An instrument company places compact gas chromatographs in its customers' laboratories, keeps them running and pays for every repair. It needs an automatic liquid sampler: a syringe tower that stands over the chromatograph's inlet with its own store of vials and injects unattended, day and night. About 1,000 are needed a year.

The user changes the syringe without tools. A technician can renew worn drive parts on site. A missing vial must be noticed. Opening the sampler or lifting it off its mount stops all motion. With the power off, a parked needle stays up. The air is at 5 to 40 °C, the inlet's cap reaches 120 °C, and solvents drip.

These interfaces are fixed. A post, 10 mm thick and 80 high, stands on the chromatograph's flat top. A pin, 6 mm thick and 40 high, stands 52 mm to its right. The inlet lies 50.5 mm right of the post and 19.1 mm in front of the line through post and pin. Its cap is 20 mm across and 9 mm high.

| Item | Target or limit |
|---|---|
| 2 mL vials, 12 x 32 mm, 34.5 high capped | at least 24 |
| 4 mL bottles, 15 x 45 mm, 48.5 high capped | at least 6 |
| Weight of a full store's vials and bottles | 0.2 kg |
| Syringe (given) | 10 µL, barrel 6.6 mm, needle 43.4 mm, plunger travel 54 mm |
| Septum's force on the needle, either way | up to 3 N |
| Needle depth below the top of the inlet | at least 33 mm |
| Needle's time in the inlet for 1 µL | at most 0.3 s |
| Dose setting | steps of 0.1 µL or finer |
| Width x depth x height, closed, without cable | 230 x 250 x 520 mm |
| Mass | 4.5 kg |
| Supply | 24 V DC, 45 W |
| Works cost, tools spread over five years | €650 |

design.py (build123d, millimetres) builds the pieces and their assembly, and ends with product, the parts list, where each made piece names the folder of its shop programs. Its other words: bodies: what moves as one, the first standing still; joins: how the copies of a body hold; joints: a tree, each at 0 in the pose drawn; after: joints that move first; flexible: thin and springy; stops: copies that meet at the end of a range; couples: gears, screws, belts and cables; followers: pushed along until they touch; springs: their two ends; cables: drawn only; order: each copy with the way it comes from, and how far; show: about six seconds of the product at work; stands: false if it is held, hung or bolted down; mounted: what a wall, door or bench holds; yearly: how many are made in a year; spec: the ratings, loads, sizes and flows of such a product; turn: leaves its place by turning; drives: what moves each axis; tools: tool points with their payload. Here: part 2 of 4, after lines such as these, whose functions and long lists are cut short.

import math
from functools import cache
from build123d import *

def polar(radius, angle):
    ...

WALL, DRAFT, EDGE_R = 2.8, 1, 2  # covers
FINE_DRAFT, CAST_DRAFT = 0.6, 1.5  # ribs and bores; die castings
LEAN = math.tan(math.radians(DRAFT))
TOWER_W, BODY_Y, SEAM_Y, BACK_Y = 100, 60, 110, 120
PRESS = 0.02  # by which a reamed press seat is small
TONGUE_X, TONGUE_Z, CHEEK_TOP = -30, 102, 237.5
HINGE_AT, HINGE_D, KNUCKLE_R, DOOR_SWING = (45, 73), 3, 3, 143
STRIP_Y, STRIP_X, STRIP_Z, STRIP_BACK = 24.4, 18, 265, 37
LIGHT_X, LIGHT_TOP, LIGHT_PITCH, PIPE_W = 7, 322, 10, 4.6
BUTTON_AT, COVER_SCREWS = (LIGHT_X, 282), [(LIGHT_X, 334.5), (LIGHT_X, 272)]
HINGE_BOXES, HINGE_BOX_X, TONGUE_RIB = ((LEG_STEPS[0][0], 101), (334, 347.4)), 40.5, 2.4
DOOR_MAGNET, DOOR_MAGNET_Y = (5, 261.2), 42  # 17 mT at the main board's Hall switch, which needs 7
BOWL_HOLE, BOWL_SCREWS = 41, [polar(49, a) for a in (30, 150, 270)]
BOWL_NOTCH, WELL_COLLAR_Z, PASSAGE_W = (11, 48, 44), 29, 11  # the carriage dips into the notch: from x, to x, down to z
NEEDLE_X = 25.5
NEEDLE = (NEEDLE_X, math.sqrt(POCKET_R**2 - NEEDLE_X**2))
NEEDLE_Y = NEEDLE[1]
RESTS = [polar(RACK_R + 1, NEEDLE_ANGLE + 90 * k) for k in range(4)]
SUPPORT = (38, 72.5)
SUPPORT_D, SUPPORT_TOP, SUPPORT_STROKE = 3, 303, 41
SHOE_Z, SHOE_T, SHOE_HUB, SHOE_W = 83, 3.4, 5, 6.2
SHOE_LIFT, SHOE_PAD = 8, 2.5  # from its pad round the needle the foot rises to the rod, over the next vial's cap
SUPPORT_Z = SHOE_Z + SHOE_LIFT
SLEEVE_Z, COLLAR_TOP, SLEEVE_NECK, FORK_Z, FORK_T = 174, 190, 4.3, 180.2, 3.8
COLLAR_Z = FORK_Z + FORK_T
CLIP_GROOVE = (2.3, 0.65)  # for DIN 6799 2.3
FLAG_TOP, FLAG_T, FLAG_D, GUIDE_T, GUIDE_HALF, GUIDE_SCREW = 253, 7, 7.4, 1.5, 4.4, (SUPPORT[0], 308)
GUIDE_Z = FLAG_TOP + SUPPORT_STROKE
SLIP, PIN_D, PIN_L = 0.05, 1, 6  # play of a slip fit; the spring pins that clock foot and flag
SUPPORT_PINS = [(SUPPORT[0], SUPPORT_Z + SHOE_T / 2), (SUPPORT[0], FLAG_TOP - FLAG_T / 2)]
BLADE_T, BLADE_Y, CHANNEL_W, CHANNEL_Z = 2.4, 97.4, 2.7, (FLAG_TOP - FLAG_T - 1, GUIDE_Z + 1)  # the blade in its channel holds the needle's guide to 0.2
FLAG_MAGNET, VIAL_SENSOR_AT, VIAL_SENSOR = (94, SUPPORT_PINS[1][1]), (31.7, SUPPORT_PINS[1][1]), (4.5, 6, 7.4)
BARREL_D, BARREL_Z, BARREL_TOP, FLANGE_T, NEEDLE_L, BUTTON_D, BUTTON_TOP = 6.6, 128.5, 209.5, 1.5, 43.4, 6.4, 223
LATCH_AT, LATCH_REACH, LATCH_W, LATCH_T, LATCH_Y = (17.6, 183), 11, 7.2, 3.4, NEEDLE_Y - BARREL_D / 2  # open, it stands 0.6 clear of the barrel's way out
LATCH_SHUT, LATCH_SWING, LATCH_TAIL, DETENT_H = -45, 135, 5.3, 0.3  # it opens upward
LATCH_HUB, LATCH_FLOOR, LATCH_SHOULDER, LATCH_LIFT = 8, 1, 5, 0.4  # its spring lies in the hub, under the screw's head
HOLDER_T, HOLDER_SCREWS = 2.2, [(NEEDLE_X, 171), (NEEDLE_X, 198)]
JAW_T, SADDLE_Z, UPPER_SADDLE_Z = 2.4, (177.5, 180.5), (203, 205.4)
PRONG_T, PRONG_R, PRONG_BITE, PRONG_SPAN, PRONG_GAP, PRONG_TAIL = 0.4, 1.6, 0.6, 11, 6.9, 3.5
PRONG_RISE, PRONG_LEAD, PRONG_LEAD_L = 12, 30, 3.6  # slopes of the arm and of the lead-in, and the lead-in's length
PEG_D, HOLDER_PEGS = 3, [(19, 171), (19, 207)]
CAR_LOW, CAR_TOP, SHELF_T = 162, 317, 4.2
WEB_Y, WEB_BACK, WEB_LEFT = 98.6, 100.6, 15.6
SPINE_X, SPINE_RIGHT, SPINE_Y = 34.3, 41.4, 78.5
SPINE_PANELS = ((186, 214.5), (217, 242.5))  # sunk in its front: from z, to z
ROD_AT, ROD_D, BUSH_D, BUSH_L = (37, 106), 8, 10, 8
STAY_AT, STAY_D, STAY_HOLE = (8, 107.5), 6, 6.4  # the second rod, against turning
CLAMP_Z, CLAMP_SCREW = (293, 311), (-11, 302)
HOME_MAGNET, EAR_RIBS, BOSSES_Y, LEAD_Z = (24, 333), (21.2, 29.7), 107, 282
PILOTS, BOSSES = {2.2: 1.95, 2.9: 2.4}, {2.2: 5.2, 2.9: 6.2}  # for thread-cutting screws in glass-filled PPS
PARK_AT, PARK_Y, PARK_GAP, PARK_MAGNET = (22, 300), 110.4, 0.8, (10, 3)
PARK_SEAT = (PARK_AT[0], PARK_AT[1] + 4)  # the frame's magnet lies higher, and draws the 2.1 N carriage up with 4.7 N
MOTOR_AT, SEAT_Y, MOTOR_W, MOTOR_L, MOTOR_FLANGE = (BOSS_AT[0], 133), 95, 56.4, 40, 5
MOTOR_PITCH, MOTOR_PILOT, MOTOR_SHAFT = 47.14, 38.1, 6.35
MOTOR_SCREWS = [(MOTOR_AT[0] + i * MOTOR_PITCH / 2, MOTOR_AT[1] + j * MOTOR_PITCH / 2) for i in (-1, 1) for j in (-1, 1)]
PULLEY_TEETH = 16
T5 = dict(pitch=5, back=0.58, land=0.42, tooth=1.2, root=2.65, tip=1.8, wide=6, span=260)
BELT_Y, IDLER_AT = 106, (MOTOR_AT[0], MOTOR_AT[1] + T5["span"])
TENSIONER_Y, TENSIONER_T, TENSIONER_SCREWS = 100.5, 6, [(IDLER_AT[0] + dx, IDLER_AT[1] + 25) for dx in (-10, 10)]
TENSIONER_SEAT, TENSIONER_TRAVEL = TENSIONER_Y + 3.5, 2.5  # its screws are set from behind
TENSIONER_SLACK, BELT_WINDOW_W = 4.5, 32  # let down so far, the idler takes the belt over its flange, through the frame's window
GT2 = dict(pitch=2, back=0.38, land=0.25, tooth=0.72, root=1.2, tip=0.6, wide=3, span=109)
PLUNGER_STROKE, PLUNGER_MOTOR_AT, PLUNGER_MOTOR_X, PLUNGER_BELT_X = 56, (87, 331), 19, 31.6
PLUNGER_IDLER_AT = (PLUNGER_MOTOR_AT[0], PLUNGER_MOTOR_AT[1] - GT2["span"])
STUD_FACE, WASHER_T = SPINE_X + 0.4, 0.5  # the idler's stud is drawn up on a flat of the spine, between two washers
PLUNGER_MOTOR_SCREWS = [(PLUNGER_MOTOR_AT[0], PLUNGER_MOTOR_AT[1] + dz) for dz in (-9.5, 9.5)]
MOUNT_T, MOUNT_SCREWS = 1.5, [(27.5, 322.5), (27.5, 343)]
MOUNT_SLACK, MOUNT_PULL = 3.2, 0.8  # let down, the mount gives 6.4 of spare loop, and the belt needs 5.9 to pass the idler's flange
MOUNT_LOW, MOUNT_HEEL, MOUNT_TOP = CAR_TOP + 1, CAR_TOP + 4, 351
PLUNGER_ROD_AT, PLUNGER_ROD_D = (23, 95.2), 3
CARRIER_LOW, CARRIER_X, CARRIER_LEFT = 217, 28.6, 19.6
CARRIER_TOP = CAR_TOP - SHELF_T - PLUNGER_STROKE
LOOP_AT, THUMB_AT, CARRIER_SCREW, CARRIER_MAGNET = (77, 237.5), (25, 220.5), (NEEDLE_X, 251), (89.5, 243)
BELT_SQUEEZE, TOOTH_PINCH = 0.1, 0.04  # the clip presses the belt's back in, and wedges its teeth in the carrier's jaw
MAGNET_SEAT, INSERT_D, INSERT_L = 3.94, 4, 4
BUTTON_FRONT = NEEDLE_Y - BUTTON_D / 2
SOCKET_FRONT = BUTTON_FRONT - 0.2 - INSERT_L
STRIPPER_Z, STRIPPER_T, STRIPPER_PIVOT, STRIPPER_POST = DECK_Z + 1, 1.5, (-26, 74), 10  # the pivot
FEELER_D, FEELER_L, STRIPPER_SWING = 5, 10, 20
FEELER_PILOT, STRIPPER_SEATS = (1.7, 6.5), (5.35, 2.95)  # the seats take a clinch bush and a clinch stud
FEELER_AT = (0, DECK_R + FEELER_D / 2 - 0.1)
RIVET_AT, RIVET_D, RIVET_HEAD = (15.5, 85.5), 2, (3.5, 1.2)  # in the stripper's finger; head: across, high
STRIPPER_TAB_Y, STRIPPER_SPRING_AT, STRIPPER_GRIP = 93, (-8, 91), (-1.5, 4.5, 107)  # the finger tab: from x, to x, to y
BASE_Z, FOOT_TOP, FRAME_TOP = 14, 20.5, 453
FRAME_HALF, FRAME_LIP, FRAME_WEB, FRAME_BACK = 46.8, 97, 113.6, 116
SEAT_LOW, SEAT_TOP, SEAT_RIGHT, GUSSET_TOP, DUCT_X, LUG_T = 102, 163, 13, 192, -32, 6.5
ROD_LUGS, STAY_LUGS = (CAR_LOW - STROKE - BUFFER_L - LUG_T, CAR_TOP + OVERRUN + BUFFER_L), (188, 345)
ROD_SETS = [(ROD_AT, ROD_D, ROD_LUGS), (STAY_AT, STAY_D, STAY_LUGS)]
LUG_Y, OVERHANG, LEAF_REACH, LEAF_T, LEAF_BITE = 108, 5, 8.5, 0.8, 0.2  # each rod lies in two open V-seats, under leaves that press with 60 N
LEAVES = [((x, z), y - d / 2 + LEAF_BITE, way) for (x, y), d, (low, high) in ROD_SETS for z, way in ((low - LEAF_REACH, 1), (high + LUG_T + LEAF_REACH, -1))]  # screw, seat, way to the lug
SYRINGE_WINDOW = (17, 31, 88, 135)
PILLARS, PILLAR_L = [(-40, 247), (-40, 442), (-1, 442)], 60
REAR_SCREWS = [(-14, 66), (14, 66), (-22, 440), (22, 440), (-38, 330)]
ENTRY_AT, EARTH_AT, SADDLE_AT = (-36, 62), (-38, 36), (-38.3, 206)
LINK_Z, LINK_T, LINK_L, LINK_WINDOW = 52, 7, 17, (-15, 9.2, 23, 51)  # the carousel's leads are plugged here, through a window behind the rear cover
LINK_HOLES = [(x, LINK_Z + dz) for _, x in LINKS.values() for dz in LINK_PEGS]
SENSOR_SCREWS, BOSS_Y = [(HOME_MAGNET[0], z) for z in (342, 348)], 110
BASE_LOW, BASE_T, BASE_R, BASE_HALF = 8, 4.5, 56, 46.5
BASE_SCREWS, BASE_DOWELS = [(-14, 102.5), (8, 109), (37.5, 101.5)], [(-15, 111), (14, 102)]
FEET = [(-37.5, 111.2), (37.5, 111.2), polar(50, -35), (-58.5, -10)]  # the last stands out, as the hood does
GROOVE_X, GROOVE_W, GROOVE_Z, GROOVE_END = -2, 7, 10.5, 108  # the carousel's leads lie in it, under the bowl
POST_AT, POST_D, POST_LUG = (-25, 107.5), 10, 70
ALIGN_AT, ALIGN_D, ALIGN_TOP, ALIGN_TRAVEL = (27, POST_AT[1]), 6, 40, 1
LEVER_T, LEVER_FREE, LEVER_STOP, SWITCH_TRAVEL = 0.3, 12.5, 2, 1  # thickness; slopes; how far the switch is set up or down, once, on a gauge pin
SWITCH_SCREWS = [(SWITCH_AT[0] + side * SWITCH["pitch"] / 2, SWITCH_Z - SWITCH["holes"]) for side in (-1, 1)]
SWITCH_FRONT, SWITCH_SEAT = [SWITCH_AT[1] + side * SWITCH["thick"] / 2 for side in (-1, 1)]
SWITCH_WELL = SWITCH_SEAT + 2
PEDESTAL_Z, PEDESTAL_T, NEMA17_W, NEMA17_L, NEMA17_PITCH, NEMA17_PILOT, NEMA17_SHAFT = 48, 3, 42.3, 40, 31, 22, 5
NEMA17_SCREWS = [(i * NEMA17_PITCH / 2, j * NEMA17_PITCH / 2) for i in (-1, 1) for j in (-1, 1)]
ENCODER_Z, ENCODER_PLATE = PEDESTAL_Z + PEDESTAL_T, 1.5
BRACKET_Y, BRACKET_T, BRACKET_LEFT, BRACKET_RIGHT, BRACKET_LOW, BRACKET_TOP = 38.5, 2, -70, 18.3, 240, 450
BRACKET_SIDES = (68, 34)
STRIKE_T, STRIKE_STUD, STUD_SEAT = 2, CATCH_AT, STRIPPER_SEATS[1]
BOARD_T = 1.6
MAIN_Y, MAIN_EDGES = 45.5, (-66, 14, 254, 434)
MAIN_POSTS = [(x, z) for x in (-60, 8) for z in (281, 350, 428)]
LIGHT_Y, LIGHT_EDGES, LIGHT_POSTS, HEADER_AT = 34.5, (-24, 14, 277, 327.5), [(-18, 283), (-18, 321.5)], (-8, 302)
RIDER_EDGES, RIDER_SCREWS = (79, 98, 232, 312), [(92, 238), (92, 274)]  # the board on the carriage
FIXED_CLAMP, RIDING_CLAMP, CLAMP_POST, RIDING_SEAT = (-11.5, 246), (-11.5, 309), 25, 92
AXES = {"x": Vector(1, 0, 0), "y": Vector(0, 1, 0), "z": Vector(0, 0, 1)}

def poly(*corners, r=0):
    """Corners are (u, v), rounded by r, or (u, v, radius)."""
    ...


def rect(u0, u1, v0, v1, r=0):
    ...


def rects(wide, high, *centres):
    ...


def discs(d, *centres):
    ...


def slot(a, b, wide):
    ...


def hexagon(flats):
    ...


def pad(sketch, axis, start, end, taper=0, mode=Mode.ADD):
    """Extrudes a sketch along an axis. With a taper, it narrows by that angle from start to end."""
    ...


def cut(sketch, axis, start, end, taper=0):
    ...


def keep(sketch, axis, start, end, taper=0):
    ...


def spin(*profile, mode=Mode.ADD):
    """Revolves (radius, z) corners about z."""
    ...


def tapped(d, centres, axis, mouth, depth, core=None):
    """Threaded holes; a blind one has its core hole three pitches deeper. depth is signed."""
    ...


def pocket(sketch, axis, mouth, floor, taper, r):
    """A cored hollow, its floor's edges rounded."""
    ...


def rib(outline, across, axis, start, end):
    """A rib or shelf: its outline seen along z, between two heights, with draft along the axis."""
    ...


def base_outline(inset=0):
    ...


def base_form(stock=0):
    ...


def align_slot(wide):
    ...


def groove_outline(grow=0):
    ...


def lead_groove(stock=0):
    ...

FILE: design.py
def base_casting(stock=0):
    under = BASE_Z - BASE_T
    with BuildPart() as base:
        add(base_form(stock))
        cut(base_outline(3), "z", BASE_LOW, under, 3)
        pad(discs(10, *FEET) + discs(9, *BOWL_SCREWS) + discs(7, *BASE_DOWELS) + discs(POST_D + 6.5, POST_AT) + align_slot(ALIGN_D + 6) + groove_outline(2), "z", under, BASE_LOW, 3)
        cut(discs(POST_D + 3.5, POST_AT) + align_slot(ALIGN_D + 3), "z", BASE_LOW, BASE_LOW + 1.8, 45)  # funnels for post and pin
        for x in (-14, 12):  # ribs under the base, toward the tower
            pad(rect(x - 1.4, x + 1.4, 56, 96), "z", under, BASE_LOW, 3)
        pocket(rect(-23.2, 23.2, -23.2, 23.2, r=3), "z", BASE_LOW, PEDESTAL_Z, CAST_DRAFT, 0.8)  # the motor stands in the pedestal
        cut(rect(-9, 9, 20, 46, r=2), "z", BASE_LOW, PEDESTAL_Z, CAST_DRAFT)  # way for its leads
        add(lead_groove(stock), mode=Mode.SUBTRACT)
        cut(discs(NEMA17_PILOT - 0.8), "z", PEDESTAL_Z, ENCODER_Z + 1, CAST_DRAFT)
        cut(slot(NEEDLE, SUPPORT, PASSAGE_W - 1), "z", BASE_LOW, BASE_Z, 3)  # the needle's way to the inlet
    return base.part


def make_base():
    with BuildPart() as base:
        add(base_casting())
        cut(discs(NEMA17_PILOT + 0.1) + discs(3.4, *NEMA17_SCREWS), "z", PEDESTAL_Z, ENCODER_Z)
        cut(discs(4.5, *BASE_SCREWS, RESTS[0]) + discs(3 - PRESS, *BASE_DOWELS) + discs(POST_D + 0.5, POST_AT) + align_slot(ALIGN_D + SLIP), "z", BASE_LOW, BASE_Z)
        tapped(4, FEET + BOWL_SCREWS, "z", BASE_Z, BASE_LOW - BASE_Z)
    return base.part


def seat_form(stock=0):
    """The motor seat stands forward of the frame's back; belt and cables run behind it."""
    with BuildPart() as form:
        pad(poly((-FRAME_HALF, SEAT_LOW), (SEAT_RIGHT, SEAT_LOW, 4), (SEAT_RIGHT, SEAT_TOP, 4), (-12, SEAT_TOP), (DUCT_X, GUSSET_TOP), (-FRAME_HALF, GUSSET_TOP)), "y", FRAME_BACK, SEAT_Y - stock, CAST_DRAFT)
    return form.part


@cache
def seat_room():
    left, right, low = 2.8 - FRAME_HALF, SEAT_RIGHT - 3.2, SEAT_LOW + 3.2
    with BuildPart() as room:
        pad(poly((left, SEAT_LOW - 5), (DUCT_X, SEAT_LOW - 5), (DUCT_X, low), (right, low, 1.5), (right, GUSSET_TOP + 5), (left, GUSSET_TOP + 5)), "y", SEAT_Y + 3.5, FRAME_BACK, -CAST_DRAFT)
        add(seat_form(), mode=Mode.INTERSECT)
    return room.part


def tensioner_slots(wide):
    with BuildSketch() as slots:
        for x, z in TENSIONER_SCREWS:
            add(slot((x, z - TENSIONER_SLACK), (x, z + TENSIONER_TRAVEL), wide))
    return slots.sketch


def tensioner_wells():
    with BuildPart() as wells:
        pad(tensioner_slots(8.4), "y", FRAME_BACK, TENSIONER_SEAT, CAST_DRAFT)
        pad(tensioner_slots(3.8), "y", TENSIONER_SEAT, TENSIONER_Y, 3)
    return wells.part


def switch_outline(grow):
    (left, z), (right, _) = SWITCH_SCREWS
    return rect(left - grow, right + grow, z - SWITCH_TRAVEL - grow, z + SWITCH_TRAVEL + grow, r=grow)


def switch_well():
    with BuildPart() as well:
        pad(switch_outline(2.3), "y", FRAME_BACK, SWITCH_WELL, CAST_DRAFT)
        for x, z in SWITCH_SCREWS:
            pad(slot((x, z - SWITCH_TRAVEL), (x, z + SWITCH_TRAVEL), 2.5), "y", SWITCH_WELL, SWITCH_SEAT, 3)
    return well.part


def vee_apex(at, d):
    return at[1] + d / math.sqrt(2)


def frame_casting(stock=0):
    root, inner = FRAME_WEB, FRAME_HALF - 2.8
    with BuildPart() as frame:
        pad(rect(-FRAME_HALF, FRAME_HALF, BASE_Z - 0.8, FRAME_TOP), "y", FRAME_BACK, FRAME_LIP, CAST_DRAFT)
        pocket(rect(-inner - 0.4, inner + 0.4, FOOT_TOP - 0.8, FRAME_TOP - 2.6, r=2.4), "y", FRAME_LIP, root, CAST_DRAFT, 1)
        cut(rect(IDLER_AT[0] - BELT_WINDOW_W / 2, IDLER_AT[0] + BELT_WINDOW_W / 2, MOTOR_AT[1], IDLER_AT[1] + 12, r=5), "y", FRAME_BACK, root, -3)  # window for the belt
        for x in (14.5, 29.5):  # ribs over the carriage
            pad(rect(x - 1.5, x + 1.5, 362, FRAME_TOP - 2), "y", root, 103, CAST_DRAFT)
        for window in (SYRINGE_WINDOW, LINK_WINDOW):
            cut(rect(*window, r=2), "y", FRAME_BACK, root, -3)
        cut(rect(GROOVE_X - GROOVE_W / 2, GROOVE_X + GROOVE_W / 2, BASE_Z - 2, FOOT_TOP + 1), "y", GROOVE_END, FRAME_LIP, -3)  # the leads are laid in from the front
        x, y = POST_AT  # the post's upper lug, tied to the side wall
        pad(rect(x - 7.5, x + 7.5, POST_LUG, POST_LUG + LUG_T), "y", root, y - 7.3, CAST_DRAFT)
        pad(rect(-inner - 1, x, POST_LUG, POST_LUG + LUG_T), "y", root, y, CAST_DRAFT)
        add(seat_form(stock))
        add(seat_room(), mode=Mode.SUBTRACT)
        pad(discs(8, *MOTOR_SCREWS), "y", SEAT_Y + 3, SEAT_Y + 6.4, 3)
        cut(discs(MOTOR_PILOT - 0.8, MOTOR_AT), "y", SEAT_Y - 1, SEAT_Y + 3.5, CAST_DRAFT)
        for z in ROD_LUGS:
            pad(rect(ROD_AT[0] - 5.6, inner + 1, z, z + LUG_T), "y", root, LUG_Y, CAST_DRAFT)
        for z in STAY_LUGS:
            pad(rect(STAY_AT[0] - 6, STAY_AT[0] + 6, z, z + LUG_T), "y", root, LUG_Y, CAST_DRAFT)
        for at, level, _ in LEAVES:  # these bosses stop the rods endwise too
            pad(discs(6.9, at), "y", root, level - stock, CAST_DRAFT)
        (d, thick), face = PARK_MAGNET, PARK_Y + PARK_GAP
        pad(discs(d + 3.6, PARK_SEAT), "y", root, face + 0.8, 3)
        cut(discs(d + 0.1, PARK_SEAT), "y", face + thick, face, -CAST_DRAFT)
        x, y = STRIPPER_PIVOT  # the stripper hangs under an arm
        under = STRIPPER_Z + STRIPPER_POST - (root - y) * LEAN
        pad(rect(x - 3.45, x + 3.45, under, SEAT_LOW - 1.5), "y", root, y - 4, DRAFT)
        pad(rect(x - 3.45, x + 3.45, under, SEAT_LOW + 1.5), "y", root, FRAME_LIP + 1, DRAFT)
        pad(discs(5.6, STRIPPER_SPRING_AT), "y", root, root - 6, 3)
        for x, z in PILLARS:  # those by the side wall are tied to it
            outline = rect(-inner - 1, x + 3.45, z - 3.45, z + 3.45, r=1.5) if x < DUCT_X else discs(6.9, (x, z))
            pad(outline, "y", root, BRACKET_Y + BRACKET_T + PILLAR_L, CAST_DRAFT)
        pad(tensioner_slots(12.4), "y", root, TENSIONER_Y, CAST_DRAFT)
        add(tensioner_wells(), mode=Mode.SUBTRACT)
        pad(discs(6.9, *REAR_SCREWS, EARTH_AT), "y", root, BOSS_Y, 3)
        pad(switch_outline(3.8), "y", root, SWITCH_SEAT, 3)
        add(switch_well(), mode=Mode.SUBTRACT)
        cut(discs(12, ENTRY_AT) & rects(14, 10.8, ENTRY_AT), "y", FRAME_BACK, root)  # double-D hole for the strain relief
    return frame.part


def make_frame():
    with BuildPart() as frame:
        add(frame_casting())
        cut(rect(-TOWER_W, TOWER_W, 0, BASE_Z), "y", SEAT_Y, BACK_Y)
        cut(discs(MOTOR_PILOT + 0.1, MOTOR_AT), "y", SEAT_Y, SEAT_Y + 3.5)
        tapped(4, MOTOR_SCREWS, "y", SEAT_Y, 6.4)
        tapped(3, PILLARS, "y", BRACKET_Y + BRACKET_T + PILLAR_L, 16)
        for d, centres in ((3, REAR_SCREWS + [EARTH_AT] + LINK_HOLES), (2, SENSOR_SCREWS), (4, [SADDLE_AT])):
            cut(discs(d, *centres), "y", BOSS_Y, FRAME_BACK)
        for at, d, lugs in ROD_SETS:
            x, apex = at[0], vee_apex(at, d)
            for z in lugs:
                cut(poly((x, apex), (x - 4, apex - 4), (x + 4, apex - 4)), "z", z - 1, z + LUG_T + 1)
        for at, level, _ in LEAVES:
            tapped(3, [at], "y", level, FRAME_BACK - level)
        cut(discs(POST_D + 0.1, POST_AT), "z", BASE_Z, POST_LUG + LUG_T + 1)
        cut(discs(3.05, *BASE_DOWELS) + discs(ALIGN_D + 2, ALIGN_AT) + discs(4, *BASE_SCREWS), "z", BASE_Z, FOOT_TOP + 1)
        cut(discs(4.2, *FEET[:2]), "z", BASE_Z, FOOT_TOP + 1)  # room for the feet's studs
        tapped(3, [STRIPPER_PIVOT], "z", STRIPPER_Z + STRIPPER_POST - 0.5, 13)
    return frame.part


def shaft(d, length, lead=0.5):
    with BuildPart() as rod:
        Cylinder(d / 2, length, align=(Align.CENTER, Align.CENTER, Align.MIN))
        chamfer(rod.edges().filter_by(GeomType.CIRCLE), lead)
    return rod.part


ROD_L, STAY_L = [high + LUG_T - low + 2 * OVERHANG for *_, (low, high) in ROD_SETS]
PLUNGER_ROD_END = 1.6  # beyond each shelf, for a clip
PLUNGER_ROD_Z = CARRIER_LOW - 3 - PLUNGER_ROD_END
PLUNGER_ROD_L, HINGE_L, SUPPORT_L = CAR_TOP + PLUNGER_ROD_END - PLUNGER_ROD_Z, HINGE_BOXES[1][1] - HINGE_BOXES[0][0], SUPPORT_TOP - SUPPORT_Z


def make_guide_rod():
    return shaft(ROD_D, ROD_L)


def make_stay_rod():
    return shaft(STAY_D, STAY_L)


def make_rod_clamp():
    """A leaf: the rod's end lies in its window, and its tip presses over the V-seat."""
    with BuildPart() as leaf:
        pad(rect(-4, 4, -3.6, LEAF_REACH + 5, r=1) - discs(3.2) - rect(-1.6, 1.6, 3.3, LEAF_REACH + 1.8, r=0.5), "z", 0, LEAF_T)
    return leaf.part


def make_plunger_rod():
    d, wide = CLIP_GROOVE
    with BuildPart() as rod:
        add(shaft(PLUNGER_ROD_D, PLUNGER_ROD_L, 0.3))
        for z in (PLUNGER_ROD_END - wide, PLUNGER_ROD_L - PLUNGER_ROD_END):
            cut(discs(PLUNGER_ROD_D + 1) - discs(d), "z", z, z + wide)
    return rod.part


def make_hinge_rod():
    """Its lower end is knurled, to grip in the cover."""
    return shaft(HINGE_D, HINGE_L, 0.3)


def make_support_rod():
    with BuildPart() as rod:
        add(shaft(SUPPORT_D, SUPPORT_L, 0.3))
        cut(discs(SUPPORT_D + 1) - discs(CLIP_GROOVE[0]), "z", COLLAR_TOP - SUPPORT_Z, COLLAR_TOP - SUPPORT_Z + CLIP_GROOVE[1])
        cut(discs(PIN_D, *[(0, z - SUPPORT_Z) for _, z in SUPPORT_PINS]), "y", -SUPPORT_D, SUPPORT_D)
    return rod.part


# ---------------------------------------------------------------- belts and idlers
def pitch_radius(belt):
    return PULLEY_TEETH * belt["pitch"] / (2 * math.pi)


def belt_point(belt, along, out):
    """Round the loop from the pulley's side: the pulley is at the origin, the idler at (0, span)."""
    r, span = pitch_radius(belt), belt["span"]
    lap, along = divmod(along, math.pi * r + span)
    u, v = polar(r + out, -math.degrees(along / r)) if along < math.pi * r else (-r - out, along - math.pi * r)
    return (-u, span - v) if lap else (u, v)


def belt_outline(belt):
    r, pitch = pitch_radius(belt), belt["pitch"]
    flank = [(-belt["root"] / 2, 0), (-belt["tip"] / 2, belt["tooth"]), (belt["tip"] / 2, belt["tooth"]), (belt["root"] / 2, 0)]
    count = PULLEY_TEETH + round(2 * belt["span"] / pitch)
    teeth = [belt_point(belt, (k + 0.5) * pitch + u, -belt["land"] - deep) for k in range(count) for u, deep in flank]
    return slot((0, 0), (0, belt["span"]), 2 * (r + belt["back"])) - poly(*teeth)


def toothed_belt(belt):
    with BuildPart() as loop:
        pad(belt_outline(belt), "z", -belt["wide"] / 2, belt["wide"] / 2)
    return loop.part

def jaw_outline(belt, face, way, first, low, high, thick, play=0.1):
    """A jaw that meshes with a belt's teeth: face is the belt's land, way points into the jaw, first is a tooth's middle, play is that at each flank."""
    pitch, deep, root, tip, corners = belt["pitch"], belt["tooth"] + 0.05, belt["root"] / 2 + play, belt["tip"] / 2 + play, []
    start = first + pitch * math.ceil((low + pitch / 2 - first) / pitch)
    for k in range(int((high - start - pitch / 2) / pitch) + 1):
        v = start + k * pitch
        corners += [(face, v - root), (face + way * deep, v - tip), (face + way * deep, v + tip), (face, v + root)]
    low, high = corners[0][1] - 0.3 * pitch, corners[-1][1] + 0.3 * pitch
    return poly((face, low), *corners, (face, high), (face + way * thick, high), (face + way * thick, low))


def idler_profile(belt, flange_r, flange_t, gap):
    tread, half = pitch_radius(belt) - belt["land"] - belt["tooth"] - 0.03, gap / 2
    return [(flange_r, -half - flange_t), (flange_r, -half), (tread, -half), (tread, half), (flange_r, half), (flange_r, half + flange_t)]


CARRIAGE_IDLER = idler_profile(T5, 13.5, 1, 7)
IDLER_SEAT = 15.99  # N7, for a 625 bearing
IDLER_BORE = [(8.3, 4.5), (IDLER_SEAT / 2, 4.2), (IDLER_SEAT / 2, -2.5), (6.5, -2.5), (6.5, -4.5)]
PLUNGER_IDLER = idler_profile(GT2, 6, 0.8, 3.4)
PLUNGER_IDLER_BORE = [(3.3, 2.5), (3.3, 1.4), (2.5, 1.4), (2.5, -2.5)]


def make_carriage_idler():
    with BuildPart() as idler:
        spin(*CARRIAGE_IDLER, *IDLER_BORE)
    return idler.part


def make_plunger_idler():
    with BuildPart() as idler:
        spin(*PLUNGER_IDLER, *PLUNGER_IDLER_BORE)
    return idler.part


STUD_PROFILE = [(1.1, -6.6), (1.5, -6.2), (1.5, -1), (1.1, -1), (1.1, 0), (2.47, 0), (2.47, 4.1), (3.1, 4.1), (3.1, 5)]
STUD_KEY, STUD_SOCKET, STUD_PILOT = 2.5, 2, 2.8  # hexagon socket: across flats, depth, depth with the room for the broach's chips


def make_idler_stud():
    """A key holds it while its nut is tightened."""
    top = STUD_PROFILE[-1][1]
    with BuildPart() as stud:
        spin((0, STUD_PROFILE[0][1]), *STUD_PROFILE, (0, top))
        cut(discs(STUD_KEY), "z", top, top - STUD_PILOT)
        cut(hexagon(STUD_KEY), "z", top, top - STUD_SOCKET)
    return stud.part


def make_tensioner():
    (left, top), (right, _), (x, z) = *TENSIONER_SCREWS, IDLER_AT
    with BuildPart() as plate:
        pad(poly((left - 6, top + 8), (right + 6, top + 8), (right + 6, top - 8), (x + 7, z - 8), (x - 7, z - 8), (left - 6, top - 8), r=3), "y", TENSIONER_Y, TENSIONER_Y - TENSIONER_T)
        tapped(3, TENSIONER_SCREWS, "y", TENSIONER_Y, -TENSIONER_T)
        tapped(5, [IDLER_AT], "y", TENSIONER_Y, -TENSIONER_T)
    return plate.part


def make_belt_clip():
    with BuildPart() as clip:
        pad(rect(-3.5, 8.2, -4.5, 4.5, r=1) - discs(2.5), "z", 0, 1)
    return clip.part


# ---------------------------------------------------------------- carriage
CLAMP_BACK = BELT_Y + T5["wide"] / 2 + 0.2
PLUNGER_BELT_Y = PLUNGER_MOTOR_AT[0] - pitch_radius(GT2) - GT2["back"]  # the back of the front strand
CLIP_SEAT = PLUNGER_BELT_Y + BELT_SQUEEZE


@cache
def carriage_form():
    """Web and spine."""
    right, wing = ROD_AT[0] + 6.7, CLAMP_SCREW[0] - 4
    ear = [(MOUNT_SCREWS[0][0] + 3.4, CAR_TOP), (MOUNT_SCREWS[0][0] + 3.4, 348, 2), (PLUNGER_MOTOR_X + 1, 348, 2), (PLUNGER_MOTOR_X + 1, CAR_TOP)]
    with BuildPart() as form:
        pad(poly((WEB_LEFT, CAR_LOW), (right, CAR_LOW), (right, CAR_TOP), *ear, (wing, CAR_TOP, 2), (wing, CLAMP_Z[0] - 1, 2), (WEB_LEFT, 280)), "y", WEB_BACK, WEB_Y)
        pad(rect(SPINE_X, SPINE_RIGHT, CAR_LOW, CAR_TOP), "y", WEB_Y, SPINE_Y, FINE_DRAFT)
    return form.part


def carriage_room():
    with BuildPart() as room:
        for low, high in ((CAR_LOW + SHELF_T, CHANNEL_Z[0] - 2.2), (CHANNEL_Z[1] + 2.2, CAR_TOP - SHELF_T)):
            pad(rect(SPINE_X + 2.5, TOWER_W / 2, low, high), "y", WEB_BACK, SPINE_Y + 2.2, FINE_DRAFT)
        add(carriage_form(), mode=Mode.INTERSECT)
    return room.part


def carriage_pins():
    """Pilot holes for the screws that come from the front."""
    with BuildPart() as pins:
        pad(discs(PILOTS[2.9], *HOLDER_SCREWS, *MOUNT_SCREWS), "y", WEB_Y, BOSSES_Y, -FINE_DRAFT)
        pad(discs(PILOTS[2.9], GUIDE_SCREW), "y", SPINE_Y, SPINE_Y + 8.5, -FINE_DRAFT)
    return pins.part


@cache
def carriage_moulding():
    (x, y), strand, floor = ROD_AT, MOTOR_AT[0] + pitch_radius(T5), BELT_Y - T5["wide"] / 2 - 0.1
    with BuildPart() as carriage:
        add(carriage_form())
        add(carriage_room(), mode=Mode.SUBTRACT)
        # behind: shelves for the bushes and the stay rod, belt jaws, screw bosses
        for left, low in ((x - 6.7, CAR_LOW), (STAY_AT[0] - 5.5, CAR_TOP - SHELF_T)):
            rib(poly((left, WEB_BACK), (x + 6.7, WEB_BACK), (x + 6.5, y + 3.5), (x + 3.3, y + 6.7), (left + 3.4, y + 6.7), (left + 0.2, y + 3.5)), (low, low + SHELF_T), "y", WEB_BACK, FRAME_WEB)
        (u, v), (d, thick) = PARK_AT, PARK_MAGNET  # the upper shelf passes the frame's magnet
        cut(poly((u - 7, PARK_Y), (u + 7, PARK_Y), (u + 8, FRAME_WEB), (u - 8, FRAME_WEB)), "z", CAR_TOP - SHELF_T, CAR_TOP)
        pad(discs(d + 3.4, PARK_AT), "y", WEB_BACK, PARK_Y, FINE_DRAFT)
        for u, low in zip(EAR_RIBS, (v, CAR_TOP - 1)):  # two ribs carry the plunger motor's ear
            pad(rect(u - 1, u + 1, low, MOUNT_SCREWS[1][1] + 2), "y", WEB_BACK, BOSSES_Y, FINE_DRAFT)
        cut(discs(d + 0.1, PARK_AT), "y", PARK_Y, PARK_Y - thick)
        cut(discs(d - 1.4, PARK_AT), "y", PARK_Y - thick, WEB_BACK, FINE_DRAFT)
        pad(rect(strand - 4, strand + 3, *CLAMP_Z), "y", WEB_BACK, floor)
        pad(rect(strand + T5["back"], strand + 3, *CLAMP_Z), "y", floor, CLAMP_BACK, FINE_DRAFT)
        pad(jaw_outline(T5, strand - T5["land"], -1, MOTOR_AT[1] + T5["pitch"] / 2, *CLAMP_Z, 3.5), "y", floor, CLAMP_BACK, FINE_DRAFT)
        pad(discs(BOSSES[2.2], CLAMP_SCREW), "y", WEB_BACK, CLAMP_BACK, FINE_DRAFT)
        cut(discs(PILOTS[2.2], CLAMP_SCREW), "y", CLAMP_BACK, CLAMP_BACK - 7, FINE_DRAFT)
        pad(discs(BOSSES[2.9], *HOLDER_SCREWS, *MOUNT_SCREWS), "y", WEB_BACK, BOSSES_Y, FINE_DRAFT)
        pad(discs(6.6, HOME_MAGNET), "y", WEB_BACK, 108.5, FINE_DRAFT)
        cut(discs(4.1, HOME_MAGNET), "y", 108.5, 106.5)
        cut(discs(3, HOME_MAGNET), "y", 106.5, WEB_BACK, FINE_DRAFT)
        pad(discs(BOSSES[2.9], GUIDE_SCREW), "y", SPINE_Y + 2, SPINE_Y + 8.5, FINE_DRAFT)
        add(carriage_pins(), mode=Mode.SUBTRACT)
        u, v = PLUNGER_IDLER_AT  # the flat for the idler's washer runs out to the front
        cut(poly((SPINE_Y, v - 3.9), (u + 3.7, v - 3.7), (u + 3.7, v + 3.7), (SPINE_Y, v + 3.9)), "x", SPINE_X, STUD_FACE)
        for low, high in SPINE_PANELS:
            cut(rect(SPINE_X + 1.5, SPINE_RIGHT - 1.3, low, high, r=0.8), "y", SPINE_Y, SPINE_Y + 0.6, 10)
        # through the web: a hole and a slot for the holder's pegs, the vial sensor's seat, and a notch for its lead
        low, (u, v) = HOLDER_PEGS
        cut(discs(PEG_D + SLIP, low) + slot((u, v - 0.3), (u, v + 0.3), PEG_D + SLIP), "y", WEB_BACK, WEB_Y)
        cut(rects(VIAL_SENSOR[0] + 0.1, VIAL_SENSOR[1] + 0.1, VIAL_SENSOR_AT) + slot((0, LEAD_Z), (WEB_LEFT + 2, LEAD_Z), 2.4), "y", WEB_BACK, WEB_Y)
        # in front: the channel for the flag's blade, and the boss for the flat cable's clamp
        cut(rect(SUPPORT[0] - CHANNEL_W / 2, SUPPORT[0] + CHANNEL_W / 2, *CHANNEL_Z), "y", WEB_Y, SPINE_Y, -FINE_DRAFT)
        pad(discs(BOSSES[2.9], RIDING_CLAMP), "y", WEB_Y, RIDING_SEAT, FINE_DRAFT)
        cut(discs(PILOTS[2.9], RIDING_CLAMP), "y", WEB_Y, RIDING_SEAT, -FINE_DRAFT)
        # the board's rib, shelves for the plunger rod, the finger tab, the fork for the sleeve
        pad(rect(WEB_LEFT, CARRIER_LEFT - 0.4, RIDER_EDGES[2], RIDER_SCREWS[1][1] + 5), "y", WEB_Y, 88, FINE_DRAFT)
        for low, high in ((CARRIER_LOW - 3, CARRIER_LOW), (CAR_TOP - SHELF_T, CAR_TOP)):
            pad(rect(CARRIER_LEFT - 0.4, CARRIER_X, low, high), "y", WEB_Y, PLUNGER_ROD_AT[1] - 3.1, FINE_DRAFT)
        pad(rect(SPINE_X - 1.7, SPINE_X + 0.6, 191.5, 199.5), "y", WEB_Y, 67, FINE_DRAFT)
        pad(rect(SUPPORT[0] - 3.4, SUPPORT[0] + 3.1, FORK_Z, FORK_Z + FORK_T), "y", SPINE_Y, SUPPORT[1] - 3.2, FINE_DRAFT)
        u, v = SUPPORT  # the rod passes the fork's mouth; the sleeve, let up by its spring, does not
        cut(poly((u - 1.75, v), (u + 1.75, v), (u + 1.8, v - 1.6), (u + 2.2, v - 3.3), (u - 2.2, v - 3.3), (u - 1.8, v - 1.6)), "z", FORK_Z - 1, FORK_Z + FORK_T + 1)
    return carriage.part


def make_carriage():
    with BuildPart() as carriage:
        add(carriage_moulding())
        for low in (CAR_LOW, CAR_TOP - SHELF_T):
            cut(discs(BUSH_D, ROD_AT), "z", low, low + SHELF_T)
        cut(discs(STAY_HOLE, STAY_AT), "z", CAR_TOP - SHELF_T, CAR_TOP)
        cut(discs(PLUNGER_ROD_D + SLIP, PLUNGER_ROD_AT), "z", CARRIER_LOW - 3, CAR_TOP)
        cut(discs(SLEEVE_NECK + 0.1, SUPPORT), "z", FORK_Z, FORK_Z + FORK_T)
        cut(discs(3.1, PLUNGER_IDLER_AT), "x", SPINE_X, SPINE_RIGHT)
        tapped(2, RIDER_SCREWS, "x", WEB_LEFT, CARRIER_LEFT - WEB_LEFT)
    return carriage.part


def notch(wide):
    """A seat on the needle line, open to the front."""
    x, y, wide = NEEDLE_X, NEEDLE_Y - 0.1, wide + 0.2
    return discs(wide, (x, y)) + poly((x - wide / 2, y), (x + wide / 2, y), (x + wide / 2 + 0.3, y - 6), (x - wide / 2 - 0.3, y - 6))


def detent_outline(play=0):
    """A tooth with flanks of 45 degrees."""
    foot, tip = 0.15 + DETENT_H + play, 0.15 + play
    return poly((-foot, 0), (foot, 0), (tip, DETENT_H), (-tip, DETENT_H))


@cache
def holder_moulding():
    face, left, right, top = WEB_Y - HOLDER_T, NEEDLE_X - 6, NEEDLE_X + 5.4, BARREL_TOP + JAW_T
    with BuildPart() as holder:
        pad(rect(LATCH_AT[0] - 3.6, NEEDLE_X + 6.4, CAR_LOW + 4.5, top, r=1), "y", WEB_Y, face)
        # the jaw over the flange: its seat has no draft, and a lead-in
        pad(rect(left, right, BARREL_TOP - 0.5, top), "y", face, LATCH_Y, FINE_DRAFT)
        cut(poly((face, BARREL_TOP - 1), (face, BARREL_TOP), (LATCH_Y + 1.2, BARREL_TOP), (LATCH_Y, BARREL_TOP + 0.7), (LATCH_Y, BARREL_TOP - 1)), "x", left, right)
        cut(notch(3), "z", BARREL_TOP, top)
        # two saddles; the upper one stands between the flange spring's prongs, and keeps that from turning
        pad(rect(left, right, *SADDLE_Z), "y", face, NEEDLE_Y - 2, FINE_DRAFT)
        pad(rect(NEEDLE_X - BARREL_D / 2, NEEDLE_X + BARREL_D / 2, *UPPER_SADDLE_Z), "y", face, NEEDLE_Y + 2.3, FINE_DRAFT)
        cut(notch(BARREL_D), "z", SADDLE_Z[0], UPPER_SADDLE_Z[1])
        pad(discs(PEG_D, *HOLDER_PEGS), "y", WEB_Y, WEB_BACK)
        # the eye and tab beside the flange
        eye = rect(WEB_LEFT - 0.6, NEEDLE_X - 5.8, BARREL_TOP - 4.5, BARREL_TOP + 1.4, r=1) - rects(2, 2.6, (WEB_LEFT + 1.8, BARREL_TOP - 1.2))
        pad(eye + rect(WEB_LEFT + 0.6, WEB_LEFT + 3, BARREL_TOP - 9.5, BARREL_TOP - 4), "y", face, NEEDLE_Y, FINE_DRAFT)
        # the latch's boss, with two detent teeth, and the rib on which its tail stops both ways
        x, z = LATCH_AT
        pad(discs(6.6, LATCH_AT), "y", face, LATCH_Y, FINE_DRAFT)
        pad(rect(x - 0.1, x + 1.8, z - LATCH_TAIL - 0.5, z + LATCH_TAIL + 0.5), "y", face, LATCH_Y + 0.2, FINE_DRAFT)
        for side in (-1, 1):
            pad(Pos(LATCH_Y, z) * Rot(0, 0, 90) * detent_outline(), "x", x + 2.1 * side, x + 3.1 * side)
        cut(discs(2.4, LATCH_AT), "y", LATCH_Y, WEB_Y, FINE_DRAFT)
        cut(discs(3.2, *HOLDER_SCREWS), "y", WEB_Y, face)
    return holder.part


def make_syringe_holder():
    with BuildPart() as holder:
        add(holder_moulding())
        tapped(3, [LATCH_AT], "y", LATCH_Y, 14)
    return holder.part


def flange_spring_legs():
    """Foot, arm and lead-in: each one's length to the outer corners, and its angle from the holder's face. The crest lies under the barrel's axis."""
    reach, crest = WEB_Y - HOLDER_T - NEEDLE_Y, math.radians(PRONG_RISE + PRONG_LEAD) / 2
    corner = BARREL_TOP - FLANGE_T + PRONG_BITE + (PRONG_R + PRONG_T) * (1 / math.cos(crest) - 1) - HOLDER_SCREWS[1][1]
    rise = math.radians(PRONG_RISE)
    return [(PRONG_TAIL + corner - reach * math.tan(rise), 0), (reach / math.cos(rise), 90 - PRONG_RISE), (PRONG_LEAD_L, 90 + PRONG_LEAD)]


def flange_spring_outline(end):
    """The flat, round its screw."""
    fork = UPPER_SADDLE_Z[0] - 0.3 - HOLDER_SCREWS[1][1]
    return rect(-PRONG_SPAN / 2, PRONG_SPAN / 2, -PRONG_TAIL, end) - discs(3.2) - rect(-PRONG_GAP / 2, PRONG_GAP / 2, fork, end + 1, r=0.4)


def make_flange_spring():
    """Drawn unloaded: the flange presses its crest down by the bite."""
    legs, corners = flange_spring_legs(), [Vector(-PRONG_TAIL, 0)]
    for length, angle in legs:
        corners.append(corners[-1] + Vector(polar(length, angle)))
    angles = [legs[0][1], *[angle for _, angle in legs], legs[-1][1]]
    inner = [corner + Vector(polar(PRONG_T / math.cos(math.radians(b - a) / 2), (a + b) / 2 + 90)) for corner, a, b in zip(corners, angles, angles[1:])]
    sides = [[(c.X, c.Y, r if k in (1, 2) else 0) for k, c in enumerate(side)] for side, r in ((corners, PRONG_R + PRONG_T), (inner, PRONG_R))]
    with BuildPart() as leaf:
        pad(poly(*sides[0], *sides[1][::-1]), "x", -PRONG_SPAN / 2, PRONG_SPAN / 2)
        keep(flange_spring_outline(2 * PRONG_SPAN), "z", 0, 2 * PRONG_SPAN)
    return leaf.part


def latch_grooves():
    with BuildPart() as grooves:
        for angle in (LATCH_SHUT, LATCH_SHUT + LATCH_SWING):
            extrude(Rot(0, 0, -angle) * (Plane.YZ * detent_outline(0.02)), 3.3, both=True)
    return grooves.part


def make_latch():
    """A spring presses its grooves onto the holder's teeth with 6 N, shut and open: 3.5 N at the tip turns it."""
    tail = poly((0, 0), polar(2 * LATCH_TAIL, 90 - LATCH_SHUT), polar(2 * LATCH_TAIL, 270 - LATCH_SHUT - LATCH_SWING)) & discs(2 * LATCH_TAIL)
    with BuildPart() as latch:
        pad(slot((0, 0), (LATCH_REACH, 0), LATCH_W) + tail, "z", 0, LATCH_T, 3)
        pad(discs(LATCH_HUB), "z", 0, LATCH_SHOULDER - LATCH_LIFT, 3)
        pad(tail - discs(7), "z", 0, -2)
        pad(discs(4, (LATCH_REACH, 0)), "z", LATCH_T, LATCH_T + 1, 15)
        add(latch_grooves(), mode=Mode.SUBTRACT)
        cut(discs(LATCH_SPRING["outer"] + 0.3), "z", LATCH_SHOULDER, LATCH_FLOOR, FINE_DRAFT)
        cut(discs(4.1), "z", LATCH_FLOOR, 0)
    return latch.part


def button_room():
    with BuildPart() as room:
        pad(rect(SOCKET_FRONT + INSERT_L, BUTTON_FRONT + BUTTON_D + 0.05, CARRIER_LOW - 2, BUTTON_TOP + 0.05), "x", CARRIER_X, NEEDLE_X - 3.4, FINE_DRAFT)
    return room.part


@cache
def carrier_moulding():
    back, wall, rear = WEB_Y - 0.2, CARRIER_X - 2.4, BUTTON_FRONT + BUTTON_D
    with BuildPart() as carrier:
        pad(rect(CLIP_SEAT, back, BUTTON_TOP, CARRIER_TOP), "x", CARRIER_X, wall)
        # the socket for the plunger's button, closed on one side and ribbed behind against the thumb screw
        pad(rect(SOCKET_FRONT, rear + 1.8, CARRIER_LOW, BUTTON_TOP + 3.4), "x", CARRIER_X, CARRIER_LEFT, FINE_DRAFT)
        pad(rect(rear + 1, rear + 3.8, CARRIER_LOW, BUTTON_TOP + 1), "x", CARRIER_X, NEEDLE_X - 0.3, FINE_DRAFT)
        for low in (BUTTON_TOP, CARRIER_TOP - 3.4):  # ears on the rod; their backs slide on the web
            pad(rect(PLUNGER_ROD_AT[1] - 3.2, back, low, low + 3.4), "x", CARRIER_X, CARRIER_LEFT, FINE_DRAFT)
        pad(discs(17, LOOP_AT), "x", CARRIER_X, NEEDLE_X - 2.5, FINE_DRAFT)  # finger loop
        cut(discs(11.5, LOOP_AT), "x", CARRIER_X, NEEDLE_X - 2.5, -FINE_DRAFT)
        pad(rect(CLIP_SEAT, CLIP_SEAT + 7.5, CARRIER_SCREW[1] - 2, CARRIER_SCREW[1] + 2), "x", CARRIER_X, NEEDLE_X - 2.5, FINE_DRAFT)
        pad(jaw_outline(GT2, PLUNGER_BELT_Y + GT2["back"] + GT2["land"], 1, PLUNGER_MOTOR_AT[1] - GT2["pitch"] / 2, CARRIER_SCREW[1] - 4.5, CARRIER_SCREW[1] + 4.5, 3, -TOOTH_PINCH), "x", CARRIER_X, PLUNGER_BELT_X + 1.8)
        pad(discs(6.4, CARRIER_MAGNET), "x", wall, CARRIER_LEFT, FINE_DRAFT)
        cut(discs(3, CARRIER_MAGNET), "x", CARRIER_LEFT, wall, FINE_DRAFT)
        add(button_room(), mode=Mode.SUBTRACT)
    return carrier.part


def make_plunger_carrier():
    with BuildPart() as carrier:
        add(carrier_moulding())
        cut(discs(PLUNGER_ROD_D + 0.1, PLUNGER_ROD_AT), "z", BUTTON_TOP, CARRIER_TOP)
        cut(discs(MAGNET_SEAT, CARRIER_MAGNET), "x", CARRIER_LEFT, CARRIER_LEFT + 2.5)
        cut(discs(INSERT_D, THUMB_AT), "y", SOCKET_FRONT, BUTTON_FRONT)
        cut(discs(1.7, CARRIER_SCREW), "y", CLIP_SEAT, CLIP_SEAT + 7.5)
    return carrier.part


THUMB_PROFILE = [(1.1, 0), (1.5, 0.4), (1.5, 6), (1.1, 6), (1.1, 7.2), (2.5, 7.2), (2.5, 10), (4.5, 10), (4.5, 15.5), (4, 16)]


def make_thumb_screw():
    with BuildPart() as screw:
        spin((0, 0), *THUMB_PROFILE, (0, THUMB_PROFILE[-1][1]))
    return screw.part


def make_motor_mount():
    x, (y, z), t = PLUNGER_MOTOR_X, PLUNGER_MOTOR_AT, MOUNT_T
    with BuildPart() as mount:
        pad(poly((x, y - 11), (x + t, y - 11), (x + t, WEB_Y - t, t), (x + 13, WEB_Y - t), (x + 13, WEB_Y), (x, WEB_Y, 2 * t)), "z", MOUNT_LOW, MOUNT_TOP)
        # its heel is cut back, to come down over the carriage's shelf and the plunger rod's clip
        keep(poly((y - 11, MOUNT_LOW, 4), (y + 4.5, MOUNT_LOW, 1.5), (y + 4.5, MOUNT_HEEL, 1), (BACK_Y, MOUNT_HEEL), (BACK_Y, MOUNT_TOP), (y - 11, MOUNT_TOP, 6)), "x", 0, SPINE_RIGHT)
        cut(discs(10.2, PLUNGER_MOTOR_AT) + discs(2.9, *PLUNGER_MOTOR_SCREWS), "x", x, x + t)
        for (u, v), below in zip(MOUNT_SCREWS, (MOUNT_SLACK, MOUNT_PULL)):  # slots to fit and tension the belt; the lower one is open
            cut(slot((u, v - below), (u, v + MOUNT_SLACK), 3.2), "y", WEB_Y - t, WEB_Y)
    return mount.part


# ---------------------------------------------------------------- needle support and stripper
SHOE_L = math.dist(NEEDLE, SUPPORT)
SHOE_KNEE = SHOE_L - SHOE_W / 2
SHOE_WAY = (Vector(SUPPORT) - Vector(NEEDLE)).normalized()
SHOE_PLANE = Plane((*NEEDLE, SHOE_Z), x_dir=SHOE_WAY, z_dir=SHOE_WAY.cross(AXES["z"]))  # the foot seen from its side, from the needle toward the rod


def shoe_relief():
    """Under the arm: only the pad round the needle lands on a cap."""
    end = SHOE_L + SHOE_W
    with BuildPart() as relief:
        extrude(SHOE_PLANE * poly((SHOE_PAD, 0), (end, 0), (end - 0.5, SHOE_LIFT), (SHOE_KNEE, SHOE_LIFT, 2)), SHOE_W, both=True)
    return relief.part


def shoe_moulding():
    top = SHOE_LIFT + SHOE_T
    with BuildPart() as shoe:
        pad(slot(NEEDLE, SUPPORT, SHOE_W), "z", SHOE_Z, SHOE_Z + top, FINE_DRAFT)
        extrude(SHOE_PLANE * poly((-SHOE_W, SHOE_T), (SHOE_PAD, SHOE_T, 2), (SHOE_KNEE, top), (-SHOE_W, top)), SHOE_W, both=True, mode=Mode.SUBTRACT)
        add(shoe_relief(), mode=Mode.SUBTRACT)
        pad(discs(SHOE_W - 0.5, SUPPORT), "z", SUPPORT_Z + SHOE_T, SUPPORT_Z + SHOE_HUB, DRAFT)
        cut(discs(2.4, NEEDLE), "z", SHOE_Z + SHOE_T, SHOE_Z + SHOE_T - 0.7, 45)  # funnel for the needle
    return shoe.part


def make_needle_foot():
    with BuildPart() as shoe:
        add(shoe_moulding())
        cut(discs(1, NEEDLE) + discs(SUPPORT_D + SLIP, SUPPORT), "z", SHOE_Z, SUPPORT_Z + SHOE_HUB)
        cut(discs(PIN_D, SUPPORT_PINS[0]), "y", SUPPORT[1] - SHOE_W, SUPPORT[1] + SHOE_W)
    return shoe.part


def spool_profile(*flanges):
    """Flanges (radius, from z, to z) on a neck."""
    neck = SLEEVE_NECK / 2
    return [corner for r, low, high in flanges for corner in ((neck, low), (r, low), (r, high), (neck, high))][1:-1]


SLEEVE_SEAT, COLLAR_L = FORK_Z - SLEEVE_Z, COLLAR_TOP - COLLAR_Z
SLEEVE_PROFILE = spool_profile((2.8, 0, 1.5), (3.2, SLEEVE_SEAT - 2, SLEEVE_SEAT)) + [(SLEEVE_NECK / 2, SLEEVE_SEAT + dz) for dz in (0, FORK_T - 0.3)]
COLLAR_PROFILE = spool_profile((2.8, 0, 2), (2.8, COLLAR_L - 1.5, COLLAR_L))
SLEEVE_BORE, COLLAR_BORE = SUPPORT_D + 0.1, SUPPORT_D + 0.05


def make_support_sleeve():
    """The spring holds it up in the carriage's fork; drawn down, it lets the needle support out to the front."""
    with BuildPart() as sleeve:
        spin(*SLEEVE_PROFILE, (SLEEVE_BORE / 2, SLEEVE_PROFILE[-1][1]), (SLEEVE_BORE / 2, 0))
    return sleeve.part


def make_support_collar():
    """It lands on the fork; the clip backs it."""
    with BuildPart() as collar:
        spin(*COLLAR_PROFILE, (COLLAR_BORE / 2, COLLAR_L), (COLLAR_BORE / 2, 0))
    return collar.part


def flag_moulding():
    """Its blade keeps the rod from turning, and carries the magnet that tells when the foot has landed."""
    (x, y), low, back = SUPPORT, FLAG_TOP - FLAG_T, SPINE_Y - 0.3
    with BuildSketch() as outline:
        add([discs(FLAG_D, SUPPORT), rect(x - 2.5, x + 2.5, y, back - 1), rect(x - GUIDE_HALF, x + GUIDE_HALF, back - 2, back)])
        add(rect(x - BLADE_T / 2, x + BLADE_T / 2, back - 1, BLADE_Y))
    with BuildPart() as flag:
        pad(outline.sketch, "z", low, FLAG_TOP, FINE_DRAFT)
        cut(discs(SUPPORT_D + SLIP, SUPPORT), "z", low, FLAG_TOP)
    return flag.part


def make_support_flag():
    x, y = SUPPORT
    with BuildPart() as flag:
        add(flag_moulding())
        cut(discs(PIN_D, SUPPORT_PINS[1]), "y", y - FLAG_D / 2, y + FLAG_D / 2)
        cut(discs(MAGNET_SEAT, FLAG_MAGNET), "x", x - BLADE_T, x + BLADE_T)
    return flag.part


def guide_moulding():
    (x, y), face, top = SUPPORT, SPINE_Y - GUIDE_T, GUIDE_SCREW[1] + 6
    with BuildPart() as guide:
        pad(rect(x - GUIDE_HALF, x + GUIDE_HALF, GUIDE_Z, top) - discs(3.2, GUIDE_SCREW), "y", SPINE_Y, face)
        pad(rect(x - GUIDE_HALF, x + GUIDE_HALF, GUIDE_Z, top) - rect(x - 3, x + 3, GUIDE_Z + 3.9, top), "y", face, face - 2.6, FINE_DRAFT)  # two ribs
        pad(rect(x - 3.3, x + 3.3, GUIDE_Z, GUIDE_Z + 3.9), "y", face, y - 3.4, FINE_DRAFT)
    return guide.part


def make_support_guide():
    with BuildPart() as guide:
        add(guide_moulding())
        cut(discs(SUPPORT_D + 0.1, SUPPORT), "z", GUIDE_Z, GUIDE_Z + 4)
    return guide.part


SUPPORT_SPRING = dict(wire=0.45, outer=4.4, active_coils=62, free_length=102, fitted_length=SLEEVE_Z - SUPPORT_Z - SHOE_HUB)
STRIPPER_SPRING = dict(wire=0.45, outer=7, active_coils=12, free_length=34, fitted_length=round(FRAME_WEB - STRIPPER_TAB_Y, 1))
LATCH_SPRING = dict(wire=0.5, outer=5.3, active_coils=3, free_length=7.6, fitted_length=LATCH_SHOULDER - LATCH_FLOOR)


def coil(spring):
    with BuildPart() as tube:
        pad(discs(spring["outer"]) - discs(spring["outer"] - 2 * spring["wire"]), "z", 0, spring["fitted_length"])
    return tube.part


def make_support_spring():
    return coil(SUPPORT_SPRING)


def make_stripper_spring():
    return coil(STRIPPER_SPRING)


def make_latch_spring():
    return coil(LATCH_SPRING)


def make_stripper():
    """Its finger lies over the vial's cap, beside the needle. Pushed back by its tab, it stands clear of the deck."""
    (px, py), (fx, fy), (x, y), (sx, sz), t = STRIPPER_PIVOT, FEELER_AT, NEEDLE, STRIPPER_SPRING_AT, STRIPPER_T
    root, top, (left, right, end) = STRIPPER_TAB_Y - 2 * t, STRIPPER_Z + t, STRIPPER_GRIP
    with BuildPart() as arm:
        pad(poly((px - 6, py + 6, 4), (px - 6, py - 6, 4), (fx - 6, py - 3, 3), (fx - 2.8, fy - 3, 2.5), (fx + 2.8, fy - 3, 2.5), (fx + 7, fy + 10, 3), (x - 3, y - 10, 1), (x - 1.8, y - 5, 1),
                 (x - 4.6, y + 0.4, 1), (right, y + 0.4, 2), (right, end, 2.5), (left, end, 2.5), (left, root - 4, 0.6),
                 (sx + 5, root - 4, 0.6), (sx + 5, root), (sx - 5, root), (sx - 5, root - 4, 1)), "z", STRIPPER_Z, top)
        pad(poly((root - 0.5, STRIPPER_Z), (STRIPPER_TAB_Y, STRIPPER_Z, 2 * t), (STRIPPER_TAB_Y, sz + 5), (STRIPPER_TAB_Y - t, sz + 5), (STRIPPER_TAB_Y - t, top, t), (root - 0.5, top)), "x", sx - 5, sx + 5)
        cut(discs(STRIPPER_SEATS[0], STRIPPER_PIVOT) + discs(2.5, FEELER_AT) + discs(RIVET_D + 0.1, RIVET_AT), "z", STRIPPER_Z, top)
        cut(discs(STRIPPER_SEATS[1], STRIPPER_SPRING_AT), "y", STRIPPER_TAB_Y - t, STRIPPER_TAB_Y)
    return arm.part


FEELER_PROFILE = [(FEELER_D / 2 - 0.4, -FEELER_L), (FEELER_D / 2, 0.4 - FEELER_L), (FEELER_D / 2, 0)]


def make_feeler():
    """The stripper's follower, which runs on the deck's wall."""
    with BuildPart() as feeler:
        spin((0, -FEELER_L), *FEELER_PROFILE, (0, 0))
        cut(discs(FEELER_PILOT[0]), "z", 0, -FEELER_PILOT[1])
    return feeler.part


# ---------------------------------------------------------------- bracket, strike, light pipes, boards
def make_board_bracket():
    """It carries the boards and screens them."""
    left, right, y, t = BRACKET_LEFT, BRACKET_RIGHT, BRACKET_Y, BRACKET_T
    far, near = y + BRACKET_SIDES[0], y + BRACKET_SIDES[1]
    with BuildPart() as bracket:
        pad(poly((left, far), (left, y, 2 * t), (right, y, 2 * t), (right, near), (right - t, near), (right - t, y + t, t), (left + t, y + t, t), (left + t, far)), "z", BRACKET_LOW, BRACKET_TOP)
        cut(poly((y + 11, BRACKET_LOW - 1), (y + 21, BRACKET_LOW + 31, 8), (near, BRACKET_LOW + 42), (near + 2, BRACKET_LOW + 42), (near + 2, BRACKET_LOW - 1)), "x", right - t, right)
        cut(discs(4.2, *MAIN_POSTS, *LIGHT_POSTS, *COVER_SCREWS, FIXED_CLAMP) + discs(3.4, *PILLARS, STRIKE_STUD), "y", y, y + t)
        cut(rects(10.4, 7.6, (DOOR_MAGNET[0] + 1.4, DOOR_MAGNET[1])) + rects(6, 24, HEADER_AT), "y", y, y + t)
    return bracket.part


def make_strike():
    y, t = BRACKET_Y, STRIKE_T
    with BuildPart() as strike:
        pad(poly((0, y - 11), (0, y, 2 * t), (STRIP_X - 1, y), (STRIP_X - 1, y - t), (t, y - t, t), (t, y - 11)), "z", CHEEK_TOP + 1, DOOR_MAGNET[1] - 4)
        cut(discs(STUD_SEAT, STRIKE_STUD), "y", y, y - t)
    return strike.part


def make_light_pipe():
    with BuildPart() as pipe:
        pad(rects(PIPE_W - 0.2, PIPE_W - 0.2, (0, 0)), "z", 0, WALL)
        pad(rects(PIPE_W + 2, PIPE_W + 2, (0, 0)), "z", 0, -1.2)
        pad(rects(3.6, 3.6, (0, 0)), "z", -1.2, -4.4, 3)
    return pipe.part

def middle(edges):
    return (edges[0] + edges[1]) / 2, (edges[2] + edges[3]) / 2


# Each board's underside, with z toward its parts.
MAIN_PLANE = Plane((middle(MAIN_EDGES)[0], MAIN_Y, middle(MAIN_EDGES)[1]), x_dir=(-1, 0, 0), z_dir=(0, 1, 0))
LIGHT_PLANE = Plane((middle(LIGHT_EDGES)[0], LIGHT_Y, middle(LIGHT_EDGES)[1]), x_dir=(1, 0, 0), z_dir=(0, -1, 0))
RIDER_PLANE = Plane((WEB_LEFT, *middle(RIDER_EDGES)), x_dir=(0, -1, 0), z_dir=(-1, 0, 0))


def on_board(edges, side, at):
    """A place of the product in a board's own coordinates; side is -1 where the board is seen from behind."""
    return side * (at[0] - middle(edges)[0]), at[1] - middle(edges)[1]


def board(edges, side, holes, d):
    with BuildPart() as blank:
        pad(rects(edges[1] - edges[0], edges[3] - edges[2], (0, 0)) - discs(d, *[on_board(edges, side, at) for at in holes]), "z", 0, BOARD_T)
    return blank.part


def make_main_board():
    return board(MAIN_EDGES, -1, MAIN_POSTS, 3.2)


def make_light_board():
    return board(LIGHT_EDGES, 1, LIGHT_POSTS, 3.2)


def make_carriage_board():
    return board(RIDER_EDGES, -1, RIDER_SCREWS, 2.2)


# ---------------------------------------------------------------- bought parts
PAN_HEADS = {2: (4, 1.6), 2.2: (4.2, 1.8), 2.5: (5, 2.1), 2.9: (5.5, 2.4), 3: (5.6, 2.4), 4: (8, 3.1)}
CAP_HEADS = {3: (7, 3, 2), 4: (7, 4, 3), 5: (8.5, 5, 4)}  # M3: the head of a 4 mm shoulder screw


@cache
def pan_screw(d, length):
    """ISO 7045, or a tapping screw."""
    head, high = PAN_HEADS[d]
    with BuildPart() as screw:
        spin((0, -length), (0.38 * d, -length), (d / 2, 0.12 * d - length), (d / 2, 0), (head / 2, 0), (head / 2, high, 0.52 * high), (0, high))
        cut(rects(0.5 * head, 0.13 * head, (0, 0)) + rects(0.13 * head, 0.5 * head, (0, 0)), "z", high, 0.45 * high)
    return screw.part


@cache
def cap_screw(d, length):
    """ISO 4762."""
    head, high, key = CAP_HEADS[d]
    with BuildPart() as screw:
        pad(discs(d), "z", 0, -length)
        pad(discs(head), "z", 0, high)
        cut(hexagon(key), "z", high, high / 2)
    return screw.part
